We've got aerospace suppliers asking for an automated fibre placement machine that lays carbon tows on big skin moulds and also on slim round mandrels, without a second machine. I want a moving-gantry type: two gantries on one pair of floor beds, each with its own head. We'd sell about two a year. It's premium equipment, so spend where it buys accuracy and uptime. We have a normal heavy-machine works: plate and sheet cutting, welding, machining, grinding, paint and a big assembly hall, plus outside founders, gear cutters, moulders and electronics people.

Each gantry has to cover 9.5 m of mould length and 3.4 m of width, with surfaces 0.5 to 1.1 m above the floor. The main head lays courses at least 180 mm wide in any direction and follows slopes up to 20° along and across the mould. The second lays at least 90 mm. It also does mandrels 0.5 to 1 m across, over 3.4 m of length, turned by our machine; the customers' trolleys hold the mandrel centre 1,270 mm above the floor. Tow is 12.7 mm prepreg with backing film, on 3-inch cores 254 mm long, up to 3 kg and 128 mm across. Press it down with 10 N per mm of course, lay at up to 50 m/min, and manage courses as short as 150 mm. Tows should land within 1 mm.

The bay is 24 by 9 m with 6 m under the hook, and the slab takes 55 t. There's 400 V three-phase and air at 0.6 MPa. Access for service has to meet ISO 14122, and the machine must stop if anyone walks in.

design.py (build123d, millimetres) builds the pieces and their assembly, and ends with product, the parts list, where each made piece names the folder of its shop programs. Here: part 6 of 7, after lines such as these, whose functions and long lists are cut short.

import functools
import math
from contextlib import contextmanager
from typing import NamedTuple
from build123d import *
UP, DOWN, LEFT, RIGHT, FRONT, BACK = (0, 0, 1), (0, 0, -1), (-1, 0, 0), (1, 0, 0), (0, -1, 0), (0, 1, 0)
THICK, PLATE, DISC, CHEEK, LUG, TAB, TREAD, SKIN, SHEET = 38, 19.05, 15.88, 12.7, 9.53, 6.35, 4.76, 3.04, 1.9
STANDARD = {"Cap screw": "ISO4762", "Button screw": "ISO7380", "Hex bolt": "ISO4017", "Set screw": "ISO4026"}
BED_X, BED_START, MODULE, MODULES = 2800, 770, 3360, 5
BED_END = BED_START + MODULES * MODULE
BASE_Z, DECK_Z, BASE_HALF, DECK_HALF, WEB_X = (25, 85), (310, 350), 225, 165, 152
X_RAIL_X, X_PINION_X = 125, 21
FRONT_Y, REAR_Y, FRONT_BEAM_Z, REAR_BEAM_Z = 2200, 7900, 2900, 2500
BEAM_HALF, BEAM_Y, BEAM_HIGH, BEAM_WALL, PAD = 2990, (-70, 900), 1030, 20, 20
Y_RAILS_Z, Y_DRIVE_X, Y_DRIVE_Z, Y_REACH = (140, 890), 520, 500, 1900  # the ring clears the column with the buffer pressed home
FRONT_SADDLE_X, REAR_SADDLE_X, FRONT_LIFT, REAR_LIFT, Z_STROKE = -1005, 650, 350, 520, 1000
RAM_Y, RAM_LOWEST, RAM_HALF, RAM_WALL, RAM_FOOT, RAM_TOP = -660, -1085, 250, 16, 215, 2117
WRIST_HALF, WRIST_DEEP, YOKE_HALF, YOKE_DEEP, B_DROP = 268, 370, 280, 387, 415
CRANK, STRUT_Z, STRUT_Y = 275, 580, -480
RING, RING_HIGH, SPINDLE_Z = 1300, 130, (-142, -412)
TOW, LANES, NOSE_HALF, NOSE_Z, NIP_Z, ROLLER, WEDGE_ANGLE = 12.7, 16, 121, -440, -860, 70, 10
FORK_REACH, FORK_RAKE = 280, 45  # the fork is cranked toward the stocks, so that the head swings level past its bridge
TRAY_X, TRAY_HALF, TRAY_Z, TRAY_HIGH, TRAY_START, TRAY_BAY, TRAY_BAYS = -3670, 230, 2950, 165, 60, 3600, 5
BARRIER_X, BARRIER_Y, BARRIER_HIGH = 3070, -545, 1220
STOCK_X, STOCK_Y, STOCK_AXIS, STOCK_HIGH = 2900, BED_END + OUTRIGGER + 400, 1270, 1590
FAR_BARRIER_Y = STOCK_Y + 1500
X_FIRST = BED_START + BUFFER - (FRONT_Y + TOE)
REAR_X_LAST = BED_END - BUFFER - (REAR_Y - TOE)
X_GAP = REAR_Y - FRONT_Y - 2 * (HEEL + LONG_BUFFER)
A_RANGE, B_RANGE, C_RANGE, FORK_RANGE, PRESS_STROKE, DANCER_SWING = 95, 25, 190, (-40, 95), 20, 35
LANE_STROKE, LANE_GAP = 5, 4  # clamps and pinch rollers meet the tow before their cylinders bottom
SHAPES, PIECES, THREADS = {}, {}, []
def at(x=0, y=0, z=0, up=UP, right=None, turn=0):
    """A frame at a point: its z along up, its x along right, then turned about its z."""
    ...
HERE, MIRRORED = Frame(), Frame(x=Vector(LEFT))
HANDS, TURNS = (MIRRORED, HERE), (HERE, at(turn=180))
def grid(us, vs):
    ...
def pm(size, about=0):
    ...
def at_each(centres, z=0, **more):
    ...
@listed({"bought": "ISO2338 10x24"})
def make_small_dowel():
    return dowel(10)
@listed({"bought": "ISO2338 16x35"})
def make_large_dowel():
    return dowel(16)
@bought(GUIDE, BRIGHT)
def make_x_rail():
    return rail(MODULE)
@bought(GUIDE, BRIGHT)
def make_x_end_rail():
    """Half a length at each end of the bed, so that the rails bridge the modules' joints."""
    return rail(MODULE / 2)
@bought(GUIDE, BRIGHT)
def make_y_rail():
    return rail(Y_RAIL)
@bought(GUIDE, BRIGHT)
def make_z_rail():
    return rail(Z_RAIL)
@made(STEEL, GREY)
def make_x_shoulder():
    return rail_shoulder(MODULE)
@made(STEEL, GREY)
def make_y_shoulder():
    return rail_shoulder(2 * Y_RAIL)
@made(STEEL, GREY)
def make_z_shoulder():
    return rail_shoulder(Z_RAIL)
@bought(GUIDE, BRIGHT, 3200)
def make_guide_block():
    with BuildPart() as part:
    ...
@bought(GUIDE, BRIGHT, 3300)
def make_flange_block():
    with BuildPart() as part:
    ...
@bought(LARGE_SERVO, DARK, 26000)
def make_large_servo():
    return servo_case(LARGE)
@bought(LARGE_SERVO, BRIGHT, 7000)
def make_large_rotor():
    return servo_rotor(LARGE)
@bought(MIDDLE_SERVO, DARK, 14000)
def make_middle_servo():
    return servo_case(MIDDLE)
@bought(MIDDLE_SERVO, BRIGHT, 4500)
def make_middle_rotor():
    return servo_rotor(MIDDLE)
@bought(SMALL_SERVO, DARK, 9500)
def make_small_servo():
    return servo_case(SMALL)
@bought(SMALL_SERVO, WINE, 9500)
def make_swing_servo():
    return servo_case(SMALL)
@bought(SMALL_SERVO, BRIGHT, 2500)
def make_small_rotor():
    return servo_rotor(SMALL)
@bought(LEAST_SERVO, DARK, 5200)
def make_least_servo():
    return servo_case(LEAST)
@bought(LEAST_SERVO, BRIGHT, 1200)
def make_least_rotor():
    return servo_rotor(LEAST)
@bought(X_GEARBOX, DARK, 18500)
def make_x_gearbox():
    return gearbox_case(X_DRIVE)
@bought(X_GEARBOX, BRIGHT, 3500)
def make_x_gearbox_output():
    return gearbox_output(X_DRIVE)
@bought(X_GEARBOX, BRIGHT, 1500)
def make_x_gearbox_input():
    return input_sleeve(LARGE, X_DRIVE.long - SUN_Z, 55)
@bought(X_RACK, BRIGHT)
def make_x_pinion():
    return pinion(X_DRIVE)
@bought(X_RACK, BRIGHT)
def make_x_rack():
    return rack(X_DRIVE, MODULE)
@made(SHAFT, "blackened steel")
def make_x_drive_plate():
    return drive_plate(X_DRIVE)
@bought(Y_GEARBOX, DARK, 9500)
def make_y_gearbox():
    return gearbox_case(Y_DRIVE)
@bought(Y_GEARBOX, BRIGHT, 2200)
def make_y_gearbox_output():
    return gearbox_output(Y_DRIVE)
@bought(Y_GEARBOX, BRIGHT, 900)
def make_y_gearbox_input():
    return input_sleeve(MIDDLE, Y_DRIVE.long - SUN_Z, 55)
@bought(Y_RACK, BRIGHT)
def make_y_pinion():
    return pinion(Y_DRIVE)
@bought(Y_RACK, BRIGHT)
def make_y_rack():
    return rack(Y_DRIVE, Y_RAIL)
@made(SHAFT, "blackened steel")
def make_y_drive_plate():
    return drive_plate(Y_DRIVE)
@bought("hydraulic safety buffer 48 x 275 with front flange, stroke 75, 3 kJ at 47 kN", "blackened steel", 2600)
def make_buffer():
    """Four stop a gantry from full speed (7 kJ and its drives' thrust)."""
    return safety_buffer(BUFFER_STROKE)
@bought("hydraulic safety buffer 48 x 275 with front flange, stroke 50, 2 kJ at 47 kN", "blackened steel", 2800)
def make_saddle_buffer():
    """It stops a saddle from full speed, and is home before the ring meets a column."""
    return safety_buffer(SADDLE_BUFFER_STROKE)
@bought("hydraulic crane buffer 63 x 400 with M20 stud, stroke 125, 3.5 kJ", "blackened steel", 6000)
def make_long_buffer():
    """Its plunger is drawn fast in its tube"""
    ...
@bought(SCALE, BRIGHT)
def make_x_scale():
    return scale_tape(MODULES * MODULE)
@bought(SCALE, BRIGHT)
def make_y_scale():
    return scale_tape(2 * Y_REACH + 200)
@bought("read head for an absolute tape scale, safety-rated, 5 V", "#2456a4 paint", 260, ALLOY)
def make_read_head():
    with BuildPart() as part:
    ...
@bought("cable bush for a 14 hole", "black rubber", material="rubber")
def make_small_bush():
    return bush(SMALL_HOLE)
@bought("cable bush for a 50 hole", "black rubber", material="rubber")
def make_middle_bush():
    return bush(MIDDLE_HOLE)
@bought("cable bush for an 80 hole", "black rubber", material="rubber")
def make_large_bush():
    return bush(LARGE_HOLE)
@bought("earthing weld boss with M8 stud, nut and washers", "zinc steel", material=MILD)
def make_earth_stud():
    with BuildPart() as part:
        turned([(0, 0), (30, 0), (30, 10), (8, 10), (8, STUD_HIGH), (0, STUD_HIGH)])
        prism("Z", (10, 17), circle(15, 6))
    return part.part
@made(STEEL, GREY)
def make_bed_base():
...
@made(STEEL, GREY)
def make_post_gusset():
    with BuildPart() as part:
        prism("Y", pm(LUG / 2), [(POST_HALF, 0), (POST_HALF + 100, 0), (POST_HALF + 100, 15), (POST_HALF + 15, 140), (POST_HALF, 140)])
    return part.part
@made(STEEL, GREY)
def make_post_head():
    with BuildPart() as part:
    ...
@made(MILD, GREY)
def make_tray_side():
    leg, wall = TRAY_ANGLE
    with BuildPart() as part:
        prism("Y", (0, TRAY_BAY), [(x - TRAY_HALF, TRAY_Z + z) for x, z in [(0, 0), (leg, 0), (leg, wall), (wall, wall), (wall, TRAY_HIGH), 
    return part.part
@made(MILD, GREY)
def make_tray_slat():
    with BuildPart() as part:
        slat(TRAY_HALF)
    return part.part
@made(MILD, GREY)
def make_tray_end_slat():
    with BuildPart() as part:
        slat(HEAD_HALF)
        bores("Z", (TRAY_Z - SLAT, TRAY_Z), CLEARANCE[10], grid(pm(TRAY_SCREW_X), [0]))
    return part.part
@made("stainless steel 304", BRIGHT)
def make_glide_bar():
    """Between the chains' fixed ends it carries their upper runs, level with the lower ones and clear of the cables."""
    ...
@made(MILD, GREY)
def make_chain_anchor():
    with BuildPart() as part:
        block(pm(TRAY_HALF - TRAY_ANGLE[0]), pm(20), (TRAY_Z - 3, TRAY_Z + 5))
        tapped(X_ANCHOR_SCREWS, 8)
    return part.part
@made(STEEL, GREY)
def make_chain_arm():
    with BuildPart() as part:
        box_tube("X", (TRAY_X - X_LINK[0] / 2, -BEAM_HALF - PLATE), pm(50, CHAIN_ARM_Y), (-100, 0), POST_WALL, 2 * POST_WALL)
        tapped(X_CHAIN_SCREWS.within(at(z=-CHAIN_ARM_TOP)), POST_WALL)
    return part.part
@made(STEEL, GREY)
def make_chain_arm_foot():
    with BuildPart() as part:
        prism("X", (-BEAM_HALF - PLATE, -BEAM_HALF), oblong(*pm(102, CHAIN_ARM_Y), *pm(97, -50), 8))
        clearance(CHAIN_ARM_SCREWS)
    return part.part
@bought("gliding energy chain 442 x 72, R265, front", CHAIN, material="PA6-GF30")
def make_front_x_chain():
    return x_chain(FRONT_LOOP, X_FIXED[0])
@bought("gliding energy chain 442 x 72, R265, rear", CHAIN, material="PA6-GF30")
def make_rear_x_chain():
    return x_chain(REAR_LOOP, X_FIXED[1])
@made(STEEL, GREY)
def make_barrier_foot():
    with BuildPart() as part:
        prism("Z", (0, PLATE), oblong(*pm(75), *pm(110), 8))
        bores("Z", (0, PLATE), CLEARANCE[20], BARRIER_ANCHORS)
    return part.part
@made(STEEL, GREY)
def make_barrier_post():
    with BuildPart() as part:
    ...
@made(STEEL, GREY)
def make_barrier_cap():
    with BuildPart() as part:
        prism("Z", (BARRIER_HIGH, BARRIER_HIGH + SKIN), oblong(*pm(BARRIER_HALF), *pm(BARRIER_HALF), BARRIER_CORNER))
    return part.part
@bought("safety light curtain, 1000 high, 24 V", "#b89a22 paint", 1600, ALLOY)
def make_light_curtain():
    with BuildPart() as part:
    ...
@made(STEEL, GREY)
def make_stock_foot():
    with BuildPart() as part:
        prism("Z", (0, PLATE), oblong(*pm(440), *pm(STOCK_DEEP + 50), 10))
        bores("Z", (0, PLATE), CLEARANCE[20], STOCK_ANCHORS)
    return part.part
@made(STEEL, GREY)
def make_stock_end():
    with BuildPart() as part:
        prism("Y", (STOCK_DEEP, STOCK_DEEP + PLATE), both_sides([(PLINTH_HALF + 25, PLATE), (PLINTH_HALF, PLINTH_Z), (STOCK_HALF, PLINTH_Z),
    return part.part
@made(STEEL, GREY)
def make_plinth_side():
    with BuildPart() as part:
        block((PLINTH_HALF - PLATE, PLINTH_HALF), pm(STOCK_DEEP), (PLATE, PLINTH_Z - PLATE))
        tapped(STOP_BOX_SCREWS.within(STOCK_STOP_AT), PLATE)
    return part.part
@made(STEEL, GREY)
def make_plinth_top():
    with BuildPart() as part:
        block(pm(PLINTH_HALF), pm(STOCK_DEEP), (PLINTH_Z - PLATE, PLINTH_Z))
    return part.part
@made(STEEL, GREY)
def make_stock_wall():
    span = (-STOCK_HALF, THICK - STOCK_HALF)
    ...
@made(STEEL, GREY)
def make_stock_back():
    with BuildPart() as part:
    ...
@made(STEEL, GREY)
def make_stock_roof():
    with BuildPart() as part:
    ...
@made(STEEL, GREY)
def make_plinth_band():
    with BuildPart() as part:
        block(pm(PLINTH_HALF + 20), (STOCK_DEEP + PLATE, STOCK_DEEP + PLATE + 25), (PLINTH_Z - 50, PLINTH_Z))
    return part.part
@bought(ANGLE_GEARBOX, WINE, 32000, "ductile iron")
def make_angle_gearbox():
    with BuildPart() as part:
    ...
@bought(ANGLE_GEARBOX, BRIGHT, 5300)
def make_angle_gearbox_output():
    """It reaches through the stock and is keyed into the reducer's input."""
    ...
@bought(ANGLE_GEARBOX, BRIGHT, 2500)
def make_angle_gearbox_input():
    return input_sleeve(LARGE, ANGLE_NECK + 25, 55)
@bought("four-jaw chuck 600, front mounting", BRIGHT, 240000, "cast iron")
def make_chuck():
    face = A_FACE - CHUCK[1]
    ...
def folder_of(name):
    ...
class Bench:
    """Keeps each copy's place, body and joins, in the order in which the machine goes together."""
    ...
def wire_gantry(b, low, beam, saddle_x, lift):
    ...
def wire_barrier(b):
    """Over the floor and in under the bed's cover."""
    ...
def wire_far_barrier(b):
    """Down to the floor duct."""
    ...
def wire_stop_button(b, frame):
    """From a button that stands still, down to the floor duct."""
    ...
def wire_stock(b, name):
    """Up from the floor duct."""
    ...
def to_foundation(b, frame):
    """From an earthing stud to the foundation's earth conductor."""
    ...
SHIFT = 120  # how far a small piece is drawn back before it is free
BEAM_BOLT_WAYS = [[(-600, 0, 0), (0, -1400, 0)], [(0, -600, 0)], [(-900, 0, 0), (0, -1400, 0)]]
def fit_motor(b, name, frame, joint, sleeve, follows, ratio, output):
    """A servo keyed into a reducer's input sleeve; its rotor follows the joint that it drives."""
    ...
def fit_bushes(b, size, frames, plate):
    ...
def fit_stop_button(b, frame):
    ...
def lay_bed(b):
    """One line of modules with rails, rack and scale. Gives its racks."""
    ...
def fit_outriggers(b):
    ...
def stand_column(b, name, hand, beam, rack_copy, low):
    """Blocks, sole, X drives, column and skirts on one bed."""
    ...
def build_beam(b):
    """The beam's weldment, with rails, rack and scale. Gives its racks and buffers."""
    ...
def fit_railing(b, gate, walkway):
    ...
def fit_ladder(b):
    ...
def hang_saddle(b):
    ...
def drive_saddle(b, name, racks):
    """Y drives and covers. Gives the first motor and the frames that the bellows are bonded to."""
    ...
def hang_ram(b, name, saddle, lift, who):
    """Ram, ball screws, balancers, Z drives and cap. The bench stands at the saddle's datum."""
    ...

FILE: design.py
def fit_swivel(b, name, case=HERE, hub=("Hub", HUB_HIGH, HUB_SCREWS)):
    """A C reducer with its motor and hub. case: the underside of the plate that carries it."""
    (piece, high, screws), level = hub, at(z=case.origin.Z)
    unit = [b.place("C reducer", case), b.place("C reducer output", level, name), b.place("C reducer input", case * C_MOTOR_AT, f"{name} motor")]
    b.step(unit, DOWN, SHIFT)
    b.screw(C_CASE_SCREWS, [case])
    motor = fit_motor(b, "Least", case * C_MOTOR_AT, f"{name} motor", unit[2], name, -C_RATIO, unit[1])
    b.joint(name, "hinge", b.body, level.point((0, 0, -40)), UP, range=[-C_RANGE, C_RANGE])
    b.add("drives", {"joint": name, "by": motor, "rated": 860, "peak": 1720, "speed": 76, "brake": True})
    with b.on(level * at(z=C_FACE), name):
        copy = b.put(piece, HERE, DOWN, SHIFT)
        b.screw(screws)
        b.pin(HUB_DOWELS, copy, [at(z=-high)])


def place_large_reducer(b, name, driver):
    """A size 500 reducer in the wall at z = 0: its case, output and input."""
    return [b.place("A reducer"), b.place("A reducer output", body=name), b.place("A reducer input", at(z=A_BACK), driver)]


def screw_to_ram(b):
    for screws in RAM_FOOT_SCREWS:
        b.screw(screws, then=[(0, screws.heads[0][1] / 2, 0)])


def fit_front_wrist(b):
    """The bench stands at the ram's datum."""
    ram = b.body
    with b.aside("wrist box", DOWN):
        top = b.put("Wrist top")
        walls = [b.put("Gear wall", HERE, DOWN, weld=top), b.put("Bearing wall", HERE, DOWN, weld=top)]
        for hand in HANDS:
            b.put("Wrist side", hand, hand.x, weld=[top, *walls])
        b.pin(RAM_DOWELS, top)
        with b.on(A_AT):
            with b.aside("reducer", DOWN, 800):
                unit = place_large_reducer(b, "A", "A motor")
                b.step(unit)
                motor = fit_motor(b, "Large", at(z=A_BACK), "A motor", unit[2], "A", -A_RATIO, unit[1])
            b.screw(A_CASE_SCREWS, travel=SHIFT)
        seat = at(0, WRIST_DEEP - PIVOT_BEARING[1], 0, BACK)
        inner = b.place("Pivot bearing inner", seat, "A")
        b.step([b.place("Pivot bearing outer", seat, press=walls[1]), inner], BACK, SHIFT)
    screw_to_ram(b)
    b.joint("A", "hinge", ram, (0, GEAR_WALL_Y[0], 0), BACK, range=[-A_RANGE, A_RANGE])
    b.add("drives", {"joint": "A", "by": motor, "rated": 4900, "peak": 9800, "speed": 36, "brake": True})
    with b.on(body="A"):
        with b.aside("yoke", DOWN, 600):
            sides = b.put_all("Yoke side", HANDS)
            front = b.put("Front yoke cheek", HERE, FRONT, weld=sides)
            b.put("Rear yoke cheek", TURNS[1], BACK, weld=sides)
            b.put("Crank boss", at(z=-CRANK), FRONT, weld=front)
            with b.on(body="B"):
                with b.aside("cradle", DOWN):
                    floor = b.put("Cradle floor", at(z=FLOOR_Z))
                    walls = b.put_all("Cradle wall", HANDS, weld=floor)
                    b.put_all("Cradle web", TURNS, weld=[floor, *walls])
            for side, turn in zip(("right", "left"), TURNS):
                with b.on(turn * B_AT):
                    motor_at = at(z=B_BACK, turn=-90 * turn.x.X)
                    b.put("Output shim", at(z=B_FACE), travel=SHIFT, body="B")
                    unit = [b.place("B reducer"), b.place("B reducer output", body="B"), b.place("B reducer input", motor_at, f"B {side} motor")]
                    b.step(unit, UP, SHIFT)
                    b.screw(B_CASE_SCREWS)
                    b.screw(B_OUTPUT_SCREWS, [at(z=B_FACE)], body="B")
                    motor = fit_motor(b, "Swing", motor_at, f"B {side} motor", unit[2], "B", -B_RATIO * turn.x.X, unit[1])
            with b.on(at(z=FLOOR_Z), "B"):
                fit_swivel(b, "C")
        b.joint("B", "hinge", "A", (0, 0, -B_DROP), RIGHT, range=[-B_RANGE, B_RANGE])
        b.add("drives", {"joint": "B", "by": motor, "rated": 3200, "peak": 6400, "speed": 16, "brake": True})
        for turn, screws in zip(TURNS, (TRUNNION_SCREWS, REAR_TRUNNION_SCREWS)):
            with b.on(turn * TRUNNION_AT):
                b.put("Trunnion", travel=SHIFT, **({"press": inner} if turn is not HERE else {}))
                b.screw(screws)
                b.put("Cover spacer", travel=SHIFT)
                b.put("Pivot cover", travel=SHIFT)
                b.screw(COVER_BOLT)
    b.step([b.place("Strut", at(0, STRUT_Y, STRUT_Z), "strut"), b.place("Strut rod", at(0, STRUT_Y, -CRANK), "strut rod")], FRONT, SHIFT)
    b.put("Strut pin", at(0, PIN_FACE_Y, STRUT_Z, FRONT), FRONT, SHIFT)
    b.put("Strut pin", at(0, PIN_FACE_Y, -CRANK, FRONT), FRONT, SHIFT, body="A")
    b.joint("strut", "hinge", ram, (0, STRUT_Y, STRUT_Z), BACK, range=[-28, 28])
    b.joint("strut rod", "slide", "strut", (0, STRUT_Y, STRUT_Z - STRUT_BODY[1]), UP, range=[-5, 245])
    b.add("loops", {"between": ["strut rod", "A"], "at": b.point((0, STRUT_Y, -CRANK)), "axis": b.way(BACK)})
    with b.on(RING_AT, "C"):
        with b.aside("creel", DOWN):
            b.put("Creel disc")
            b.put_all("Lid post", at_each(LID_POSTS), travel=SHIFT)
            b.screw(POST_SCREWS)
            fill_creel(b, RING_CREEL, "front")
            for quarter in QUARTERS:
                b.put("Creel rim", quarter, (quarter.x + quarter.y).normalized(), SHIFT)
                for screws in RIM_SCREWS:
                    b.screw(screws, [quarter])
        b.screw(HUB_BOLTS, [DISC_TOP])
        for turn in TURNS:
            b.put("Creel lid", turn, path=[(0, 0, 2 * SKIN), turn.y * RING / 1.8])
            b.screw(LID_SCREWS, [turn])
        fit_nose(b, "front", RING_CREEL)


def fit_rear_wrist(b):
    """Swivel, tilt and roll. Tilted level, the head lays on the near flank of a mandrel in the stocks."""
    with b.aside("swivel", DOWN):
        plate = b.put("Swivel plate", at(z=BOX_TOP))
        b.put("Swivel guard", at(z=BOX_TOP), DOWN, weld=plate)
        b.pin(RAM_DOWELS, plate)
        fit_swivel(b, "rear C", at(z=BOX_TOP))
    screw_to_ram(b)
    with b.on(at(z=BOX_TOP + C_FACE), "rear C"):
        head_at = TILT_AT * at(z=-TILT_Z)
        with b.aside("fork", DOWN):
            bridge = b.put("Fork bridge")
            arms = [b.put("Fork arm", hand * TILT_AT * RAKED, hand.x, weld=bridge) for hand in HANDS]
            b.put("Fork web", HERE, DOWN, weld=[bridge, *arms])
        b.screw(BRIDGE_BOLTS)
        with b.on(head_at, "rear A"):
            with b.aside("cradle", DOWN):
                b.put("Roll plate", ROLL_AT)
                for turn in TURNS:
                    b.put("Creel flank", turn, turn.x, SHIFT)
                    b.screw(FLANK_SCREWS, [turn])
        for side, turn in zip(("first", "second"), TURNS):
            with b.on(TILT_AT * turn * FORK_AT):
                b.put("Output shim", at(z=FORK_FACE), travel=SHIFT, body="rear A")
                unit = [b.place("Fork reducer"), b.place("Fork reducer output", body="rear A"), b.place("Fork reducer input", ELBOW_AT, f"rear A {side} motor")]
                b.step(unit, UP, 150)
                b.screw(FORK_CASE_SCREWS)
                b.screw(B_OUTPUT_SCREWS, [at(z=FORK_FACE)], body="rear A", then=[(0, -800, 0)])
                motor = fit_motor(b, "Small", ELBOW_AT, f"rear A {side} motor", unit[2], "rear A", -B_RATIO * turn.x.X, unit[1])
        b.joint("rear A", "hinge", "rear C", TILT_AT.origin, LEFT, range=FORK_RANGE)
        b.add("drives", {"joint": "rear A", "by": motor, "rated": 3200, "peak": 6400, "speed": 36, "brake": True})
        with b.on(head_at, "rear A"):
            fit_swivel(b, "rear roll", ROLL_AT, ("Short hub", SHORT_HUB, SHORT_HUB_SCREWS))
            with b.on(body="rear roll"):
                with b.aside("creel", DOWN):
                    b.put("Creel table")
                    fill_creel(b, FORK_CREEL, "rear")
                b.screw(HUB_BOLTS, [DISC_TOP])
                fit_nose(b, "rear", FORK_CREEL)
            for turn in TURNS:
                b.put("Creel hood", turn, turn.y, 400)
                b.screw(HOOD_SCREWS, [turn])


def fill_creel(b, creel, who):
    """Brakes, spindles, take-ups, dancers, boards and the compaction cylinders on a disc."""
    disc, stations = b.body, creel.stations()
    kinds = [("spool", "Spool brake", "Brake shaft", BRAKE_SCREWS), ("take-up", "Take up motor", "Take up shaft", SMALL_UNIT_SCREWS), ("dancer", "Dancer sensor", "Dancer shaft", SMALL_UNIT_SCREWS)]
    for (kind, case, shaft, screws), frames in sorted(zip(kinds, stations), key=lambda pair: pair[1][0].origin.length):
        for k, frame in enumerate(frames):
            name = f"{who} {kind} {k + 1}"
            with b.on(frame):
                unit = [b.place(case), b.place(shaft, body=name)]
                b.step(unit, UP, SHIFT)
                b.screw(screws)
                more = {"spool": {"holds_by": unit}, "take-up": {}, "dancer": {"range": pm(DANCER_SWING), "holds_by": "load"}}[kind]
                pays_out = creel.hands()[k] * creel.pay_off if kind == "spool" else 1
                b.joint(name, "hinge", disc, (0, 0, DISC_Z[1] + 10), (0, 0, pays_out), **more)
                with b.on(body=name):
                    if kind == "spool":
                        b.put("Spindle", HERE, DOWN, SHIFT)
                        b.screw(SPINDLE_SET)
                        pad = b.put("Spool pad", HERE, DOWN, SHIFT)
                        b.put("Spool plate", HERE, DOWN, SHIFT)
                        b.put("Spool knob", at(*KNOB_STUD.heads[0]), DOWN, SHIFT)
                        b.put(creel.spool, HERE, DOWN, clamp=pad)
                    elif kind == "take-up":
                        b.put("Take up roller", HERE, DOWN, SHIFT)
                        b.screw(TAKE_UP_SET)
                        b.add("drives", {"joint": name, "by": unit, "rated": 0.1, "peak": 0.1, "speed": 3600})
                    else:
                        b.put("Dancer arm", HERE, DOWN, SHIFT)
                        b.screw(DANCER_SET)
                        b.put("Idler roller", at(-DANCER, 0, DANCER_Z[0]), DOWN)
    for frame in at_each(creel.idlers(), DISC_Z[0]):
        b.put("Idler roller", frame, DOWN)
    for frame in creel.boards:
        b.put_all("Board spacer", [frame * spot for spot in at_each(BOARD_HOLES)], travel=20)
        b.put("Brake board", frame, travel=SHIFT)
        b.screw(BOARD_SCREWS, [frame])
    with b.on(creel.nose):
        for frame in PRESSES:
            with b.on(frame):
                with b.aside("press", DOWN):
                    b.put("Press pedestal")
                    b.put("Pedestal foot", HERE, DOWN, SHIFT)
                    b.screw(PEDESTAL_FOOT_SCREWS)
                    unit = [b.place("Press cylinder"), b.place("Press slide", body=f"{who} compaction")]
                    b.step(unit, DOWN, SHIFT)
                    b.screw(PRESS_SCREWS)
        b.screw(PEDESTAL_SCREWS, PRESSES)
        b.joint(f"{who} compaction", "slide", disc, (PRESS_X, 0, PRESS_LOW), UP, range=pm(PRESS_STROKE / 2))
    b.add("drives", {"joint": f"{who} compaction", "by": unit, "rated": 1980, "peak": 2350, "speed": 200})

def build_bank(b, who, side, lanes):
    """One face of the wedge: its module with a clamp, a pinch roller and a knife for each lane."""
    nose = b.body
    b.put("Lane module")
    b.put("Shear comb", HERE, FRONT, 40)
    for k, x in enumerate(lanes):
        for tool, z in (("clamp", CLAMP_Z), ("pinch", FEED_Z), ("knife", KNIFE_Z)):
            name, frame = f"{who} {tool} {2 * k + side + 1}", at(x, 0, z, BACK)
            unit = [b.place("Lane cylinder", frame), b.place("Lane rod", frame, name)]
            b.step(unit, BACK, 40)
            with b.on(body=name):
                if tool == "clamp":
                    b.put("Clamp shoe", frame, FRONT, 40, glue=unit[1])
                elif tool == "knife":
                    b.put("Knife", at(x, 0, z + KNIFE_BACK, DOWN, LEFT), FRONT, 40)
                    b.screw(KNIFE_SCREW, [frame], travel=30)
                    b.put("Knife plunger", at(x, PLUNGERS.heads[0][1], z + KNIFE_BACK - KNIFE[1]), DOWN, 20, body=nose)
                else:
                    with b.aside("pinch roller", FRONT, 40):
                        fork = b.put("Pinch fork", frame, glue=unit[1])
                        b.put("Pinch roller", at(x, PINCH_Y, z, RIGHT), FRONT, 20)
                        b.put("Pinch pin", at(x - 8, PINCH_Y, z, RIGHT), RIGHT, 25, glue=fork)
            b.joint(name, "slide", nose, (x, 25, z), FRONT, range=[0, LANE_STROKE if tool == "knife" else LANE_GAP])
            b.add("drives", {"joint": name, "by": unit, "rated": 40, "peak": 47, "speed": 400})
    b.put("Lane plate", HERE, FRONT, 40)
    b.screw(LANE_PLATE_SCREWS)


def fit_roller(b, who):
    """Gives the compaction roller's core."""
    nose, name = b.body, f"{who} roller"
    with b.aside("roller", BACK, SHIFT):
        with b.on(at(0, 0, AXLE_Z, RIGHT), name):
            core = b.put("Roller core")
            b.put("Roller sleeve", travel=260, glue=core)
            axle = b.put("Roller axle", travel=260, body=nose)
            for way in (UP, DOWN):
                frame = at(z=way[2] * (ROLLER_HALF - 8), up=way)
                b.step([b.place("Bearing outer", frame, press=core), b.place("Bearing inner", frame, nose, press=axle)], way, 30)
    for hand in HANDS:
        b.screw(AXLE_SCREW, [hand])
    b.joint(name, "hinge", nose, (0, 0, AXLE_Z), RIGHT)
    return core


def fit_turn_wheels(b, creel):
    with b.aside("turn wheels", UP, SHIFT):
        plate = b.put("Wide turn plate" if creel is RING_CREEL else "Narrow turn plate")
        fit_bushes(b, "Large", [at(0, WEDGE_Y, MAST_TOP + TAB)], plate)
        for frame in creel.turn_wheels():
            with b.on(frame):
                with b.aside("turn fork", DOWN, 60):
                    fork = b.put("Turn fork")
                    b.put("Turn wheel", at(up=BACK), DOWN, 30)
                    b.put("Turn pin", at(y=-TURN_PIN[1] / 2, up=BACK), BACK, 30, glue=fork)
        b.screw(TURN_SCREW, creel.turn_wheels())
    b.screw(MAST_SCREWS)


def fit_nose(b, who, creel):
    nose, lanes, along = f"{who} compaction", creel.lanes(), lambda y, z, x=0, way=RIGHT: at(x, y, z, way)
    with b.on(creel.nose, nose):
        with b.aside("nose", DOWN, 260):
            left = b.put("Left cheek")
            inners = {}
            feeds = [f"{who} feed", f"{who} second feed"]
            for name, spot in zip(feeds, FEEDS):
                frame = along(*spot, -NOSE_HALF, LEFT)
                inners[name] = b.place("Bearing inner", frame, name)
                b.step([b.place("Bearing outer", frame, press=left), inners[name]], RIGHT, 20)
            phases = [0, 180 + 180 / GEAR_TEETH]
            rollers = [b.put("Feed roller", along(*spot) * at(turn=phase), RIGHT, 60, body=name, press=inners[name]) for name, spot, phase in zip(feeds, FEEDS, phases)]
            for side, bank in enumerate(BANKS):
                with b.on(bank):
                    with b.aside("bank", BACK, SHIFT):
                        build_bank(b, who, side, lanes)
                    b.screw(MODULE_SCREWS, [HANDS[side]])
            fit_bushes(b, "Middle", [along(WEDGE_Y, NOSE_DUCT_Z, -CHEEK_X[1], LEFT)], left)
            for turn, spot in zip((LEFT, RIGHT), GUIDES):
                with b.aside("guide wheels", UP, SHIFT):
                    with b.on(along(*spot, 0, turn)):
                        b.put("Guide shaft")
                        b.put("Guide spacer", travel=20)
                        for x in [*LANES_X[::-1], LANES_X[0] - 2 * TOW]:
                            b.put("Guide wheel", at(z=x), DOWN, 260)
            spacers = [[hand * at(*head, LEFT) for head in HEATER_SCREWS.heads] for hand in HANDS]
            b.put_all("Heater spacer", spacers[0], RIGHT, SHIFT)
            b.step([b.place(part, at(0, *HEATER_AT)) for part in ("Heater", "Heater jacket")], RIGHT, SHIFT)
            b.put_all("Heater spacer", spacers[1], RIGHT, SHIFT)
            b.put("Tow shoe", SHOE_AT, RIGHT, SHIFT)
            with b.aside("right cheek", RIGHT, 150):
                right = b.put("Right cheek")
                b.put("Cooler", COOLER_AT, LEFT, 30)
                fit_bushes(b, "Middle", [along(WEDGE_Y, NOSE_DUCT_Z, CHEEK_X[1])], right)
                for name, spot, roller in zip(feeds, FEEDS, rollers):
                    frame = along(*spot, NOSE_HALF)
                    b.step([b.place("Bearing outer", frame, press=right), b.place("Bearing inner", frame, name, press=roller)], LEFT, 20)
            for side, bank in enumerate(BANKS):
                b.screw(MODULE_SCREWS, [bank * HANDS[1 - side]])
            for hand, screws in grid(HANDS, (SHAFT_SCREWS, HEATER_SCREWS, SHOE_SCREWS.within(SHOE_AT))):
                b.screw(screws, [hand])
            core = fit_roller(b, who)
            gears = []
            for name, spot, phase in zip(feeds, FEEDS, phases):
                with b.on(along(*spot, CHEEK_X[1]) * at(turn=phase), name):
                    with b.aside("feed gear", UP, 40):
                        gears.append(b.put("Feed gear"))
                    b.screw(GEAR_SET)
                b.joint(name, "hinge", nose, (0, *spot), RIGHT)
            b.add("couples", {"follows": feeds[1], "drive": feeds[0], "ratio": -1, "between": gears[::-1]})
            b.put("Gear cover", GEAR_COVER_AT, RIGHT, 40)
            b.screw(GEAR_COVER_SCREWS, [GEAR_COVER_AT])
            motor = [b.place("Feed motor", FEED_MOTOR_AT), b.place("Feed motor output", FEED_MOTOR_AT, feeds[0])]
            b.step(motor, LEFT, 40)
            b.screw(FEED_MOTOR_SCREWS, [FEED_MOTOR_AT])
            b.add("drives", {"joint": feeds[0], "by": motor, "rated": 6, "peak": 18, "speed": 3600})
            b.put("Nose plate" if creel is RING_CREEL else "Narrow nose plate", travel=240)
            b.screw(CHEEK_SCREWS)
            fit_turn_wheels(b, creel)
            for frame in creel.valves:
                b.put("Valve terminal", frame, FRONT if frame.origin.X else BACK, 200)
            b.screw(VALVE_SCREWS, creel.valves)
        b.screw(TOOL_SCREWS, PRESSES, then=[(0, 900, 0)])
        b.add("tools", {"on": core, "at": b.point((0, 0, NIP_Z)), "payload_kg": 6 * len(lanes)})


def raise_gantry(b, who, datum, beam, saddle_x, lift, racks):
    """One gantry on the beds. The rear one is the front one's mirror image, on lower columns."""
    low = who == "Rear"
    x_axis, y_axis, z_axis = [f"rear {axis}" if low else axis for axis in "XYZ"]
    columns = []
    with b.on(datum, x_axis):
        for hand, line in zip(HANDS, racks):
            with b.on(hand * at(BED_X)):
                under = lambda frame: line[int((b.point(frame.origin)[1] - BED_START) // MODULE)]
                columns.append(stand_column(b, x_axis, hand, beam, under, low))
        b.add("drives", {"joint": x_axis, "by": columns[1]["motor"], "rated": 25500, "peak": 64000, "speed": 1000, "brake": True})
        with b.on(at(z=beam)):
            with b.aside("beam"):
                y_racks, walkway, buffers = build_beam(b)
            for hand, (screws, away) in grid(HANDS, list(zip(BEAM_BOLTS, BEAM_BOLT_WAYS))):
                b.screw(screws, [hand * at(BED_X)], then=away)
            with b.on(at(saddle_x), y_axis):
                hang_saddle(b)
                ram_at = hang_ram(b, z_axis, y_axis, lift, who)
                motor, frames = drive_saddle(b, y_axis, y_racks)
                b.joint(y_axis, "slide", x_axis, (0, SEAT_Y, Y_RAILS_Z[0]), RIGHT, range=pm(Y_REACH, -saddle_x))
                b.add("drives", {"joint": y_axis, "by": motor, "rated": 7500, "peak": 20000, "speed": 1000, "brake": True})
                for end, frame, buffer in zip(pm(Y_REACH, -saddle_x), frames, buffers):
                    b.add("stops", {"joint": y_axis, "at": end, "between": [frame, buffer]})
                with b.on(ram_at * (MIRRORED if low else HERE), z_axis):
                    (fit_rear_wrist if low else fit_front_wrist)(b)
            with b.aside("trough"):
                floor = b.put("Trough floor")
                b.put_all("Trough side", [at(y=TROUGH_Y[0]), at(y=TROUGH_Y[1] - TREAD)], weld=floor)
            b.screw(TROUGH_SCREWS)
            with b.on(at(saddle_x), y_axis):
                for kind, end, lane, anchor in zip(("power", "signal"), Y_CHAIN_ENDS, Y_LANES, Y_ANCHOR_SCREWS):
                    chain = b.place(f"{who} {kind} chain")
                    b.steps.append({"put": [chain], "in_place": "wound"})
                    b.screw(chain_screws(end, lane))
                    b.screw(anchor, [at(-saddle_x)], x_axis, 80)
                    b.add("slings", [chain, y_axis, x_axis])
            for side, hand, frame in zip(("left", "right"), HANDS, frames):
                end = b.put("Curtain end", hand, hand.x, SHIFT)
                b.screw(HORN_SCREWS, [hand])
                cloth = b.place(f"{who} {side} curtain", at(saddle_x) * hand * at(FRAME_X), y_axis, glue=[end, frame])
                b.step([cloth], FRONT, 200)
                b.add("slings", [cloth, y_axis, x_axis])
            fit_railing(b, f"{who.lower()} gate", walkway)
            fit_ladder(b)
            b.put_all("Strip lamp", LAMPS, DOWN, SHIFT)
            b.screw(LAMP_SCREWS, LAMPS)
            b.step([b.place(f"Signal {part}", at(*TOWER_LAMP_AT, BEAM_HIGH)) for part in ("stem", "lens", "top")], UP, SHIFT)
        with b.on(at(z=CHAIN_ARM_TOP)):
            with b.aside("chain arm", LEFT, SHIFT):
                b.put("Chain arm foot", HERE, RIGHT, weld=b.put("Chain arm"))
            b.screw(CHAIN_ARM_SCREWS)
        chain = b.place(f"{who} x chain")
        b.steps.append({"put": [chain], "in_place": "wound"})
        b.screw(X_CHAIN_SCREWS)
        b.screw(X_ANCHOR_SCREWS, [at(TRAY_X, X_FIXED[low] + X_CHAIN_START)], "beds", 90)
        b.add("slings", [chain, x_axis, "beds"])
        wire_gantry(b, low, beam, saddle_x, lift)
    return columns


def set_tray(b):
    for k in range(TRAY_BAYS + 1):
        with b.on(at(TRAY_X, TRAY_START + k * TRAY_BAY)):
            with b.aside("tray post"):
                foot = b.put("Post foot")
                post = b.put("Tray post", weld=foot)
                head = b.put("Post head", weld=post)
                for plate, frame in ((foot, at(z=PLATE)), (head, at(z=POST_TOP, up=DOWN))):
                    for turn in TURNS:
                        b.put("Post gusset", turn * frame, turn.x, weld=[post, plate])
                if k == ANCHOR_BAYS[1]:
                    b.put("Earth stud", POST_EARTH, FRONT, SHIFT, weld=post)
                    to_foundation(b, POST_EARTH)
            b.lists["mounted"] += [foot, *b.put_all("Floor anchor", at_each(POST_ANCHORS), travel=SHIFT)]
            for turn in TURNS if k == ANCHOR_BAYS[1] else ():
                b.put("Supply box", turn * SUPPLY_AT, turn.way(FRONT))
                b.screw(box_screws(SUPPLY_BOX), [turn * SUPPLY_AT])
    for k in range(TRAY_BAYS):
        with b.on(at(TRAY_X, TRAY_START + k * TRAY_BAY)):
            with b.aside("tray"):
                sides = b.put_all("Tray side", HANDS)
                b.put_all("Tray end slat", [at(y=y) for y in SLATS_Y[:: len(SLATS_Y) - 1]], DOWN, weld=sides)
                b.put_all("Tray slat", [at(y=y) for y in SLATS_Y[1:-1] if y != ANCHOR_SLATS.get(k)], DOWN, weld=sides)
                if k in ANCHOR_BAYS:
                    b.put("Chain anchor", at(y=ANCHOR_SLATS[k]), weld=sides)
                    for hand, side in zip(HANDS, sides):
                        b.put("Glide bar", hand * (MIRRORED if k == ANCHOR_BAYS[1] else at(y=TRAY_BAY, turn=180)), weld=side)
            b.screw(TRAY_SCREWS, HANDS)


def set_barrier(b, button):
    with b.aside("barrier post"):
        foot = b.put("Barrier foot")
        b.put("Barrier cap", weld=b.put("Barrier post", weld=foot))
    b.lists["mounted"] += [foot, *b.put_all("Floor anchor", at_each(BARRIER_ANCHORS), travel=SHIFT)]
    b.put("Light curtain", HERE, LEFT, SHIFT)
    b.screw(LIGHT_CURTAIN_SCREWS)
    if button:
        fit_stop_button(b, POST_STOP_AT)
        wire_stop_button(b, POST_STOP_AT)


def set_stock(b, name, lean):
    """lean: of its motor, from upright."""
    with b.aside("stock"):
        foot = b.put("Stock foot")
        sides = b.put_all("Plinth side", TURNS, weld=foot)
        top = b.put("Plinth top", weld=sides)
        walls = [b.put("Stock wall", weld=top), b.put("Stock back", weld=top)]
        roof = b.put("Stock roof", weld=walls)
        for turn in TURNS:
            end = b.put("Stock end", turn, turn.y, weld=[foot, top, roof, *sides, *walls])
            b.put("Plinth band", turn, turn.y, weld=end)
    b.lists["mounted"] += [foot, *b.put_all("Floor anchor", at_each(STOCK_ANCHORS), travel=SHIFT)]
    with b.on(STOCK_AT):
        shaft, case = f"{name} shaft", ANGLE_AT * at(turn=-lean)
        reducer = place_large_reducer(b, name, shaft)
        b.step(reducer, DOWN)
        b.screw(A_CASE_SCREWS, travel=SHIFT)
        bevel = [b.place("Angle gearbox", case), b.place("Angle gearbox output", ANGLE_AT, shaft), b.place("Angle gearbox input", case * ANGLE_MOTOR_AT, f"{name} motor")]
        b.step(bevel, UP, 2 * STOCK_HALF)
        b.screw(ANGLE_SCREWS, [case])
        b.joint(shaft, "hinge", "beds", ANGLE_AT.origin, UP)
        b.add("couples", {"follows": shaft, "drive": name, "ratio": -A_RATIO, "between": reducer[:0:-1], "unit": True})
        motor = fit_motor(b, "Large", case * ANGLE_MOTOR_AT, f"{name} motor", bevel[2], shaft, 1, bevel[1])
        b.put("Chuck", HERE, DOWN, SHIFT, body=name)
        b.screw(CHUCK_SCREWS, body=name, travel=300)
        b.joint(name, "hinge", "beds", (0, 0, 0), UP)
    b.add("drives", {"joint": name, "by": motor, "rated": 4900, "peak": 9800, "speed": 36, "brake": True})
    b.put("Hatch", STOCK_HATCH, UP, SHIFT)
    b.screw(HATCH_SCREWS, [STOCK_HATCH])
    wire_stock(b, name)
    fit_stop_button(b, TURNS[1] * STOCK_STOP_AT)
    wire_stop_button(b, TURNS[1] * STOCK_STOP_AT)


def build():
    b, racks = Bench(), []
    for hand in HANDS:
        with b.on(hand * at(BED_X)):
            racks.append(lay_bed(b))
    set_tray(b)
    front = raise_gantry(b, "Front", at(y=FRONT_Y), FRONT_BEAM_Z, FRONT_SADDLE_X, FRONT_LIFT, racks)
    rear = raise_gantry(b, "Rear", at(y=REAR_Y, turn=180) * MIRRORED, REAR_BEAM_Z, REAR_SADDLE_X, REAR_LIFT, racks)
    for hand, near, far in zip(HANDS, front, rear):
        with b.on(hand * at(BED_X)):
            ends = []
            for frame in (at(y=BED_START), at(y=BED_END, turn=180)):
                with b.on(frame):
                    ends.append(fit_outriggers(b))
            for name, frames, bodies in (("Front", [ends[0][1], near["ends"][0]], ["X", "beds"]), ("Middle", [near["ends"][1], far["ends"][1]], ["X", "rear X"]), ("Rear", [ends[1][1], far["ends"][0]], ["rear X", "beds"])):
                cloth = b.place(f"{name} bellows", body=bodies[0], glue=frames)
                b.steps.append({"put": [cloth], "in_place": "opened"})
                b.add("slings", [cloth, *bodies])
        with b.on(hand * at(BARRIER_X, BARRIER_Y)):
            set_barrier(b, hand is MIRRORED)
            wire_barrier(b)
        with b.on(hand * at(BARRIER_X, FAR_BARRIER_Y)):
            set_barrier(b, True)
            wire_far_barrier(b)
        with b.on(hand * at(STOCK_X, STOCK_Y)):
            set_stock(b, *(("tailstock", 90) if hand is HERE else ("headstock", 0)))
    guide = (BED_X + X_RAIL_X, 0, DECK_Z[1] + 20)
    b.joint("X", "slide", "beds", at(y=FRONT_Y).point(guide), BACK, range=[X_FIRST, X_GAP + REAR_X_LAST], after={"rear X": REAR_X_LAST})
    b.joint("rear X", "slide", "beds", at(y=REAR_Y).point(guide), BACK, range=[-X_GAP, REAR_X_LAST])
    b.add("stops", {"joint": "X", "at": X_FIRST, "between": [near["sole"], ends[0][0]]})
    b.add("stops", {"joint": "X", "at": X_GAP + REAR_X_LAST, "between": [near["buffer"], far["buffer"]]})
    b.add("stops", {"joint": "rear X", "at": -X_GAP, "between": [near["buffer"], far["buffer"]]})
    b.add("stops", {"joint": "rear X", "at": REAR_X_LAST, "between": [far["sole"], ends[1][0]]})
    return b

def entry(name):
    kind, _, size = name.rpartition(" M")
    if kind in STANDARD:
        return {"bought": f"{STANDARD[kind]} M{size}"}
    known = PIECES[folder_of(name)]
    return known if "bought" in known else {"folder": folder_of(name), **{k: v for k, v in known.items() if k != "threads"}}


def in_tree_order(joints):
    done, ordered = {"beds"}, []
    while len(ordered) < len(joints):
        ordered += [j for j in joints if j["on"] in done and j["moves"] not in done]
        done |= {j["moves"] for j in ordered}
    return ordered


# Where the rear axes stand when the level head presses on a mandrel. X reaches those from 450 across
MANDREL = 1000
MANDREL_X = STOCK_Y - MANDREL / 2 - (REAR_Y - RAM_Y + FORK_REACH + TILT_Z - NIP_Z)
MANDREL_Z = round(STOCK_AXIS - (REAR_BEAM_Z + RAM_LOWEST + REAR_LIFT + BOX_TOP + C_FACE + FORK_AXIS))


def at_work(bench, who, laid, closed):
    """A head's joints once this length of tow is laid, with these lane tools closed."""
    turn, move = lambda diameter: round(360 * laid / math.pi / diameter), {}
    rollers = {"spool": turn(SPOOL), "take-up": turn(TAKE_UP_CORE), "feed": -turn(FEED_ROLLER), "roller": turn(ROLLER)}
    strokes = {"clamp": LANE_GAP, "pinch": LANE_GAP, "knife": LANE_STROKE}
    for joint in bench.lists["joints"]:
        kind = joint["name"].removeprefix(f"{who} ").rstrip(" 0123456789")
        if kind in rollers:
            move[joint["name"]] = rollers[kind]
        elif kind in strokes:
            move[joint["name"]] = strokes[kind] * (kind in closed)
    return move


if __name__ == "__main__":
    bench = build()
    assembly = Compound(children=[
        *bench.copies("Levelling pad"),  # Levelling pad
        *bench.copies("Bed base"),  # Bed base
        *bench.copies("Bed end"),  # Bed end
        *bench.copies("Bed rib"),  # Bed rib
        *bench.copies("Bed web"),  # Bed web
        *bench.copies("Bed deck"),  # Bed deck
        *bench.copies("X shoulder"),  # X shoulder
        *bench.copies("Hex bolt M20x90"),  # Hex bolt M20x90
        *bench.copies("Push block"),  # Push block
        *bench.copies("Block anchor"),  # Block anchor
        *bench.copies("Bed anchor"),  # Bed anchor
        *bench.copies("Grout"),  # Grout
        *bench.copies("X rack"),  # X rack
        *bench.copies("Cap screw M8x45"),  # Cap screw M8x45
        *bench.copies("Large dowel"),  # Large dowel
        *bench.copies("Hex bolt M16x35"),  # Hex bolt M16x35
        *bench.copies("Earth stud"),  # Earth stud
        *bench.copies("X end rail"),  # X end rail
        *bench.copies("X rail"),  # X rail
        *bench.copies("X scale"),  # X scale
        *bench.copies("Post foot"),  # Post foot
        *bench.copies("Tray post"),  # Tray post
        *bench.copies("Post head"),  # Post head
        *bench.copies("Post gusset"),  # Post gusset
        *bench.copies("Floor anchor"),  # Floor anchor
        *bench.copies("Supply box"),  # Supply box
        *bench.copies("Cap screw M6x12"),  # Cap screw M6x12
        *bench.copies("Tray side"),  # Tray side
        *bench.copies("Tray end slat"),  # Tray end slat
        *bench.copies("Tray slat"),  # Tray slat
        *bench.copies("Cap screw M10x25"),  # Cap screw M10x25
        *bench.copies("Chain anchor"),  # Chain anchor
        *bench.copies("Glide bar"),  # Glide bar
        *bench.copies("Guide block"),  # Guide block
        *bench.copies("Carriage sole"),  # Carriage sole
        *bench.copies("Small bush"),  # Small bush
        *bench.copies("Read head"),  # Read head
        *bench.copies("Cap screw M5x16"),  # Cap screw M5x16
        *bench.copies("Long buffer"),  # Long buffer
        *bench.copies("Cap screw M12x55"),  # Cap screw M12x55
        *bench.copies("X drive plate"),  # X drive plate
        *bench.copies("X gearbox"),  # X gearbox
        *bench.copies("X gearbox output"),  # X gearbox output
        *bench.copies("X gearbox input"),  # X gearbox input
        *bench.copies("Cap screw M12x40"),  # Cap screw M12x40
        *bench.copies("X pinion"),  # X pinion
        *bench.copies("Cap screw M12x45"),  # Cap screw M12x45
        *bench.copies("Large servo"),  # Large servo
        *bench.copies("Large rotor"),  # Large rotor
        *bench.copies("Cap screw M12x30"),  # Cap screw M12x30
        *bench.copies("Foot bar"),  # Foot bar
        *bench.copies("Foot outer"),  # Foot outer
        *bench.copies("Foot inner"),  # Foot inner
        *bench.copies("Toe plate"),  # Toe plate
        *bench.copies("Heel plate"),  # Heel plate
        *bench.copies("Column outer"),  # Column outer
        *bench.copies("Column back"),  # Column back
        *bench.copies("Column diaphragm"),  # Column diaphragm
        *bench.copies("Column inner"),  # Column inner
        *bench.copies("Column front"),  # Column front
        *bench.copies("Instep plate"),  # Instep plate
        *bench.copies("Haunch cheek"),  # Haunch cheek
        *bench.copies("Haunch plate"),  # Haunch plate
        *bench.copies("Column gable"),  # Column gable
        *bench.copies("Column roof"),  # Column roof
        *bench.copies("Column flange"),  # Column flange
        *bench.copies("Haunch lip"),  # Haunch lip
        *bench.copies("Haunch rib"),  # Haunch rib
        *bench.copies("Mounting pad"),  # Mounting pad
        *bench.copies("Hex bolt M20x70"),  # Hex bolt M20x70
        *bench.copies("Large bush"),  # Large bush
        *bench.copies("Hatch"),  # Hatch
        *bench.copies("Button screw M6x16"),  # Button screw M6x16
        *bench.copies("Skirt"),  # Skirt
        *bench.copies("Button screw M6x12"),  # Button screw M6x12
        *bench.copies("Skirt end"),  # Skirt end
        *bench.copies("Stop box"),  # Stop box
        *bench.copies("Stop button"),  # Stop button
        *bench.copies("Junction cabinet"),  # Junction cabinet
        *bench.copies("Cap screw M10x20"),  # Cap screw M10x20
        *bench.copies("Lubrication unit"),  # Lubrication unit
        *bench.copies("Beam floor"),  # Beam floor
        *bench.copies("Beam face"),  # Beam face
        *bench.copies("Beam rib"),  # Beam rib
        *bench.copies("Beam back"),  # Beam back
        *bench.copies("Beam roof"),  # Beam roof
        *bench.copies("Beam end"),  # Beam end
        *bench.copies("Y rail seat"),  # Y rail seat
        *bench.copies("Y shoulder"),  # Y shoulder
        *bench.copies("Y rack seat"),  # Y rack seat
        *bench.copies("Y stop"),  # Y stop
        *bench.copies("Beam horn"),  # Beam horn
        *bench.copies("Landing"),  # Landing
        *bench.copies("Trough sleeper"),  # Trough sleeper
        *bench.copies("Walkway bracket"),  # Walkway bracket
        *bench.copies("Walkway"),  # Walkway
        *bench.copies("Middle bush"),  # Middle bush
        *bench.copies("Beam cover"),  # Beam cover
        *bench.copies("Y rail"),  # Y rail
        *bench.copies("Y rack"),  # Y rack
        *bench.copies("Cap screw M8x35"),  # Cap screw M8x35
        *bench.copies("Y scale"),  # Y scale
        *bench.copies("Saddle buffer"),  # Saddle buffer
        *bench.copies("Buffer"),  # Buffer
        *bench.copies("Cap screw M8x30"),  # Cap screw M8x30
        *bench.copies("Hex bolt M20x60"),  # Hex bolt M20x60
        *bench.copies("Saddle plate"),  # Saddle plate
        *bench.copies("Saddle rib"),  # Saddle rib
        *bench.copies("Cover post"),  # Cover post
        *bench.copies("Saddle tower"),  # Saddle tower
        *bench.copies("Nut seat"),  # Nut seat
        *bench.copies("Chain mast"),  # Chain mast
        *bench.copies("Z chain stand"),  # Z chain stand
        *bench.copies("Upper shelf"),  # Upper shelf
        *bench.copies("Lower shelf"),  # Lower shelf
        *bench.copies("Flange block"),  # Flange block
        *bench.copies("Cap screw M10x35"),  # Cap screw M10x35
        *bench.copies("Ram foot"),  # Ram foot
        *bench.copies("Ram tube"),  # Ram tube
        *bench.copies("Z rail seat"),  # Z rail seat
        *bench.copies("Z shoulder"),  # Z shoulder
        *bench.copies("Z chain pad"),  # Z chain pad
        *bench.copies("Ram head"),  # Ram head
        *bench.copies("Balancer arm"),  # Balancer arm
        *bench.copies("Strut boss"),  # Strut boss
        *bench.copies("Strut gusset"),  # Strut gusset
        *bench.copies("Z rail"),  # Z rail
        *bench.copies("Ball screw"),  # Ball screw
        *bench.copies("Ball nut"),  # Ball nut
        *bench.copies("Nut block"),  # Nut block
        *bench.copies("Lower screw block"),  # Lower screw block
        *bench.copies("Long stop ring"),  # Long stop ring
        *bench.copies("Front boot"),  # Front boot
        *bench.copies("Screw bearing outer"),  # Screw bearing outer
        *bench.copies("Screw bearing inner"),  # Screw bearing inner
        *bench.copies("Screw support"),  # Screw support
        *bench.copies("Screw support inner"),  # Screw support inner
        *bench.copies("Stop ring"),  # Stop ring
        *bench.copies("Cap screw M12x110"),  # Cap screw M12x110
        *bench.copies("Balancer"),  # Balancer
        *bench.copies("Balancer rod"),  # Balancer rod
        *bench.copies("Cap screw M16x70"),  # Cap screw M16x70
        *bench.copies("Cap base"),  # Cap base
        *bench.copies("Cap screw M16x35"),  # Cap screw M16x35
        *bench.copies("Screw pulley"),  # Screw pulley
        *bench.copies("Shelf leg"),  # Shelf leg
        *bench.copies("Motor shelf"),  # Motor shelf
        *bench.copies("Cap screw M10x90"),  # Cap screw M10x90
        *bench.copies("Motor pulley"),  # Motor pulley
        *bench.copies("Z belt"),  # Z belt
        *bench.copies("Ram box"),  # Ram box
        *bench.copies("Cap wall"),  # Cap wall
        *bench.copies("Cap lug"),  # Cap lug
        *bench.copies("Cap lid"),  # Cap lid
        *bench.copies("Cap screw M6x25"),  # Cap screw M6x25
        *bench.copies("Front z chain"),  # Front z chain
        *bench.copies("Y drive plate"),  # Y drive plate
        *bench.copies("Y gearbox"),  # Y gearbox
        *bench.copies("Y gearbox output"),  # Y gearbox output
        *bench.copies("Y gearbox input"),  # Y gearbox input
        *bench.copies("Cap screw M10x40"),  # Cap screw M10x40
        *bench.copies("Y pinion"),  # Y pinion
        *bench.copies("Saddle cover"),  # Saddle cover
        *bench.copies("Middle servo"),  # Middle servo
        *bench.copies("Middle rotor"),  # Middle rotor
        *bench.copies("Cap screw M10x30"),  # Cap screw M10x30
        *bench.copies("Saddle frame"),  # Saddle frame
        *bench.copies("Button screw M8x20"),  # Button screw M8x20
        *bench.copies("Wrist top"),  # Wrist top
        *bench.copies("Gear wall"),  # Gear wall
        *bench.copies("Bearing wall"),  # Bearing wall
        *bench.copies("Wrist side"),  # Wrist side
        *bench.copies("A reducer"),  # A reducer
        *bench.copies("A reducer output"),  # A reducer output
        *bench.copies("A reducer input"),  # A reducer input
        *bench.copies("Cap screw M10x50"),  # Cap screw M10x50
        *bench.copies("Pivot bearing inner"),  # Pivot bearing inner
        *bench.copies("Pivot bearing outer"),  # Pivot bearing outer
        *bench.copies("Yoke side"),  # Yoke side
        *bench.copies("Front yoke cheek"),  # Front yoke cheek
        *bench.copies("Rear yoke cheek"),  # Rear yoke cheek
        *bench.copies("Crank boss"),  # Crank boss
        *bench.copies("Cradle floor"),  # Cradle floor
        *bench.copies("Cradle wall"),  # Cradle wall
        *bench.copies("Cradle web"),  # Cradle web
        *bench.copies("Output shim"),  # Output shim
        *bench.copies("B reducer"),  # B reducer
        *bench.copies("B reducer output"),  # B reducer output
        *bench.copies("B reducer input"),  # B reducer input
        *bench.copies("Swing servo"),  # Swing servo
        *bench.copies("Small rotor"),  # Small rotor
        *bench.copies("Cap screw M8x25"),  # Cap screw M8x25
        *bench.copies("C reducer"),  # C reducer
        *bench.copies("C reducer output"),  # C reducer output
        *bench.copies("C reducer input"),  # C reducer input
        *bench.copies("Cap screw M8x70"),  # Cap screw M8x70
        *bench.copies("Least servo"),  # Least servo
        *bench.copies("Least rotor"),  # Least rotor
        *bench.copies("Cap screw M6x20"),  # Cap screw M6x20
        *bench.copies("Hub"),  # Hub
        *bench.copies("Cap screw M10x70"),  # Cap screw M10x70
        *bench.copies("Small dowel"),  # Small dowel
        *bench.copies("Trunnion"),  # Trunnion
        *bench.copies("Cover spacer"),  # Cover spacer
        *bench.copies("Pivot cover"),  # Pivot cover
        *bench.copies("Button screw M8x35"),  # Button screw M8x35
        *bench.copies("Cap screw M16x45"),  # Cap screw M16x45
        *bench.copies("Strut"),  # Strut
        *bench.copies("Strut rod"),  # Strut rod
        *bench.copies("Strut pin"),  # Strut pin
        *bench.copies("Creel disc"),  # Creel disc
        *bench.copies("Spool brake"),  # Spool brake
        *bench.copies("Brake shaft"),  # Brake shaft
        *bench.copies("Cap screw M5x25"),  # Cap screw M5x25
        *bench.copies("Spindle"),  # Spindle
        *bench.copies("Set screw M6x20"),  # Set screw M6x20
        *bench.copies("Spool pad"),  # Spool pad
        *bench.copies("Spool plate"),  # Spool plate
        *bench.copies("Spool knob"),  # Spool knob
        *bench.copies("Spool"),  # Spool
        *bench.copies("Dancer sensor"),  # Dancer sensor
        *bench.copies("Dancer shaft"),  # Dancer shaft
        *bench.copies("Cap screw M4x25"),  # Cap screw M4x25
        *bench.copies("Dancer arm"),  # Dancer arm
        *bench.copies("Set screw M5x10"),  # Set screw M5x10
        *bench.copies("Idler roller"),  # Idler roller
        *bench.copies("Take up motor"),  # Take up motor
        *bench.copies("Take up shaft"),  # Take up shaft
        *bench.copies("Take up roller"),  # Take up roller
        *bench.copies("Set screw M5x12"),  # Set screw M5x12
        *bench.copies("Board spacer"),  # Board spacer
        *bench.copies("Brake board"),  # Brake board
        *bench.copies("Cap screw M3x6"),  # Cap screw M3x6
        *bench.copies("Press pedestal"),  # Press pedestal
        *bench.copies("Pedestal foot"),  # Pedestal foot
        *bench.copies("Press cylinder"),  # Press cylinder
        *bench.copies("Press slide"),  # Press slide
        *bench.copies("Lid post"),  # Lid post
        *bench.copies("Creel rim"),  # Creel rim
        *bench.copies("Button screw M5x12"),  # Button screw M5x12
        *bench.copies("Creel lid"),  # Creel lid
        *bench.copies("Left cheek"),  # Left cheek
        *bench.copies("Bearing inner"),  # Bearing inner
        *bench.copies("Bearing outer"),  # Bearing outer
        *bench.copies("Feed roller"),  # Feed roller
        *bench.copies("Lane module"),  # Lane module
        *bench.copies("Shear comb"),  # Shear comb
        *bench.copies("Lane cylinder"),  # Lane cylinder
        *bench.copies("Lane rod"),  # Lane rod
        *bench.copies("Clamp shoe"),  # Clamp shoe
        *bench.copies("Pinch fork"),  # Pinch fork
        *bench.copies("Pinch roller"),  # Pinch roller
        *bench.copies("Pinch pin"),  # Pinch pin
        *bench.copies("Knife"),  # Knife
        *bench.copies("Cap screw M3x12"),  # Cap screw M3x12
        *bench.copies("Knife plunger"),  # Knife plunger
        *bench.copies("Lane plate"),  # Lane plate
        *bench.copies("Cap screw M4x16"),  # Cap screw M4x16
        *bench.copies("Guide shaft"),  # Guide shaft
        *bench.copies("Guide spacer"),  # Guide spacer
        *bench.copies("Guide wheel"),  # Guide wheel
        *bench.copies("Heater spacer"),  # Heater spacer
        *bench.copies("Heater"),  # Heater
        *bench.copies("Heater jacket"),  # Heater jacket
        *bench.copies("Tow shoe"),  # Tow shoe
        *bench.copies("Right cheek"),  # Right cheek
        *bench.copies("Cooler"),  # Cooler
        *bench.copies("Cap screw M4x20"),  # Cap screw M4x20
        *bench.copies("Roller core"),  # Roller core
        *bench.copies("Roller sleeve"),  # Roller sleeve
        *bench.copies("Roller axle"),  # Roller axle
        *bench.copies("Feed gear"),  # Feed gear
        *bench.copies("Set screw M4x6"),  # Set screw M4x6
        *bench.copies("Gear cover"),  # Gear cover
        *bench.copies("Cap screw M5x40"),  # Cap screw M5x40
        *bench.copies("Feed motor"),  # Feed motor
        *bench.copies("Feed motor output"),  # Feed motor output
        *bench.copies("Nose plate"),  # Nose plate
        *bench.copies("Cap screw M6x30"),  # Cap screw M6x30
        *bench.copies("Wide turn plate"),  # Wide turn plate
        *bench.copies("Turn fork"),  # Turn fork
        *bench.copies("Turn wheel"),  # Turn wheel
        *bench.copies("Turn pin"),  # Turn pin
        *bench.copies("Valve terminal"),  # Valve terminal
        *bench.copies("Trough floor"),  # Trough floor
        *bench.copies("Trough side"),  # Trough side
        *bench.copies("Front power chain"),  # Front power chain
        *bench.copies("Cap screw M8x20"),  # Cap screw M8x20
        *bench.copies("Front signal chain"),  # Front signal chain
        *bench.copies("Curtain end"),  # Curtain end
        *bench.copies("Front left curtain"),  # Front left curtain
        *bench.copies("Front right curtain"),  # Front right curtain
        *bench.copies("Short hoop"),  # Short hoop
        *bench.copies("Railing post"),  # Railing post
        *bench.copies("End knee rail"),  # End knee rail
        *bench.copies("Short kerb"),  # Short kerb
        *bench.copies("Short toe board"),  # Short toe board
        *bench.copies("Long hoop"),  # Long hoop
        *bench.copies("Knee rail"),  # Knee rail
        *bench.copies("Long kerb"),  # Long kerb
        *bench.copies("Long toe board"),  # Long toe board
        *bench.copies("Gate switch"),  # Gate switch
        *bench.copies("Gate pivot"),  # Gate pivot
        *bench.copies("Gate shoe"),  # Gate shoe
        *bench.copies("Gate strap"),  # Gate strap
        *bench.copies("Stile"),  # Stile
        *bench.copies("Rung"),  # Rung
        *bench.copies("Ladder stay"),  # Ladder stay
        *bench.copies("Stay foot"),  # Stay foot
        *bench.copies("Cage hoop"),  # Cage hoop
        *bench.copies("Cage bar"),  # Cage bar
        *bench.copies("Strip lamp"),  # Strip lamp
        *bench.copies("Signal stem"),  # Signal stem
        *bench.copies("Signal lens"),  # Signal lens
        *bench.copies("Signal top"),  # Signal top
        *bench.copies("Chain arm"),  # Chain arm
        *bench.copies("Chain arm foot"),  # Chain arm foot
        *bench.copies("Cap screw M12x35"),  # Cap screw M12x35
        *bench.copies("Front x chain"),  # Front x chain
        *bench.copies("Low column outer"),  # Low column outer
        *bench.copies("Low column back"),  # Low column back
        *bench.copies("Low column inner"),  # Low column inner
        *bench.copies("Low column front"),  # Low column front
        *bench.copies("Low haunch cheek"),  # Low haunch cheek
        *bench.copies("Low haunch plate"),  # Low haunch plate
        *bench.copies("Low column gable"),  # Low column gable
        *bench.copies("Low column roof"),  # Low column roof
        *bench.copies("Rear boot"),  # Rear boot
        *bench.copies("Rear z chain"),  # Rear z chain
        *bench.copies("Swivel plate"),  # Swivel plate
        *bench.copies("Swivel guard"),  # Swivel guard
        *bench.copies("Fork bridge"),  # Fork bridge
        *bench.copies("Fork arm"),  # Fork arm
        *bench.copies("Fork web"),  # Fork web
        *bench.copies("Cap screw M10x55"),  # Cap screw M10x55
        *bench.copies("Roll plate"),  # Roll plate
        *bench.copies("Creel flank"),  # Creel flank
        *bench.copies("Fork reducer"),  # Fork reducer
        *bench.copies("Fork reducer output"),  # Fork reducer output
        *bench.copies("Fork reducer input"),  # Fork reducer input
        *bench.copies("Small servo"),  # Small servo
        *bench.copies("Short hub"),  # Short hub
        *bench.copies("Cap screw M10x45"),  # Cap screw M10x45
        *bench.copies("Creel table"),  # Creel table
        *bench.copies("Pale spool"),  # Pale spool
        *bench.copies("Narrow nose plate"),  # Narrow nose plate
        *bench.copies("Narrow turn plate"),  # Narrow turn plate
        *bench.copies("Creel hood"),  # Creel hood
        *bench.copies("Rear power chain"),  # Rear power chain
        *bench.copies("Rear signal chain"),  # Rear signal chain
        *bench.copies("Rear left curtain"),  # Rear left curtain
        *bench.copies("Rear right curtain"),  # Rear right curtain
        *bench.copies("Rear x chain"),  # Rear x chain
        *bench.copies("Outrigger"),  # Outrigger
        *bench.copies("Outrigger root"),  # Outrigger root
        *bench.copies("Outrigger tip"),  # Outrigger tip
        *bench.copies("Levelling foot"),  # Levelling foot
        *bench.copies("Cap screw M16x55"),  # Cap screw M16x55
        *bench.copies("Bellows end"),  # Bellows end
        *bench.copies("Front bellows"),  # Front bellows
        *bench.copies("Middle bellows"),  # Middle bellows
        *bench.copies("Rear bellows"),  # Rear bellows
        *bench.copies("Barrier foot"),  # Barrier foot
        *bench.copies("Barrier post"),  # Barrier post
        *bench.copies("Barrier cap"),  # Barrier cap
        *bench.copies("Light curtain"),  # Light curtain
        *bench.copies("Cap screw M5x10"),  # Cap screw M5x10
        *bench.copies("Stock foot"),  # Stock foot
        *bench.copies("Plinth side"),  # Plinth side
        *bench.copies("Plinth top"),  # Plinth top
        *bench.copies("Stock wall"),  # Stock wall
        *bench.copies("Stock back"),  # Stock back
        *bench.copies("Stock roof"),  # Stock roof
        *bench.copies("Stock end"),  # Stock end
        *bench.copies("Plinth band"),  # Plinth band
        *bench.copies("Angle gearbox"),  # Angle gearbox
        *bench.copies("Angle gearbox output"),  # Angle gearbox output
        *bench.copies("Angle gearbox input"),  # Angle gearbox input
        *bench.copies("Chuck"),  # Chuck
    ])

    product = {
        "name": "Gantry fibre placement machine",
        "yearly": 2,
        "pieces": {name: entry(name) for name in bench.places},
        "bodies": bench.bodies,
        # The ranges of X and rear X end where the gantries' buffers meet; the controller keeps them apart
        # It also ties both wrists to Z and Y. Past 45 degrees of tilt, Z stays under 100, where a head clears saddle and beam.
        # In the last 800 of Y, the front A doesn't tilt toward the column and the rear fork points along the beds
        "joints": in_tree_order(bench.lists["joints"]),
        "joins": bench.lists["joins"],
        "slings": bench.lists["slings"],
        # A drive names one motor and gives the sum of all: four on X, two each on Y, Z, B and rear A, and two compaction cylinders
        "drives": bench.lists["drives"],
        **{key: bench.lists[key] for key in ("stops", "loops", "couples", "tools", "mounted")},
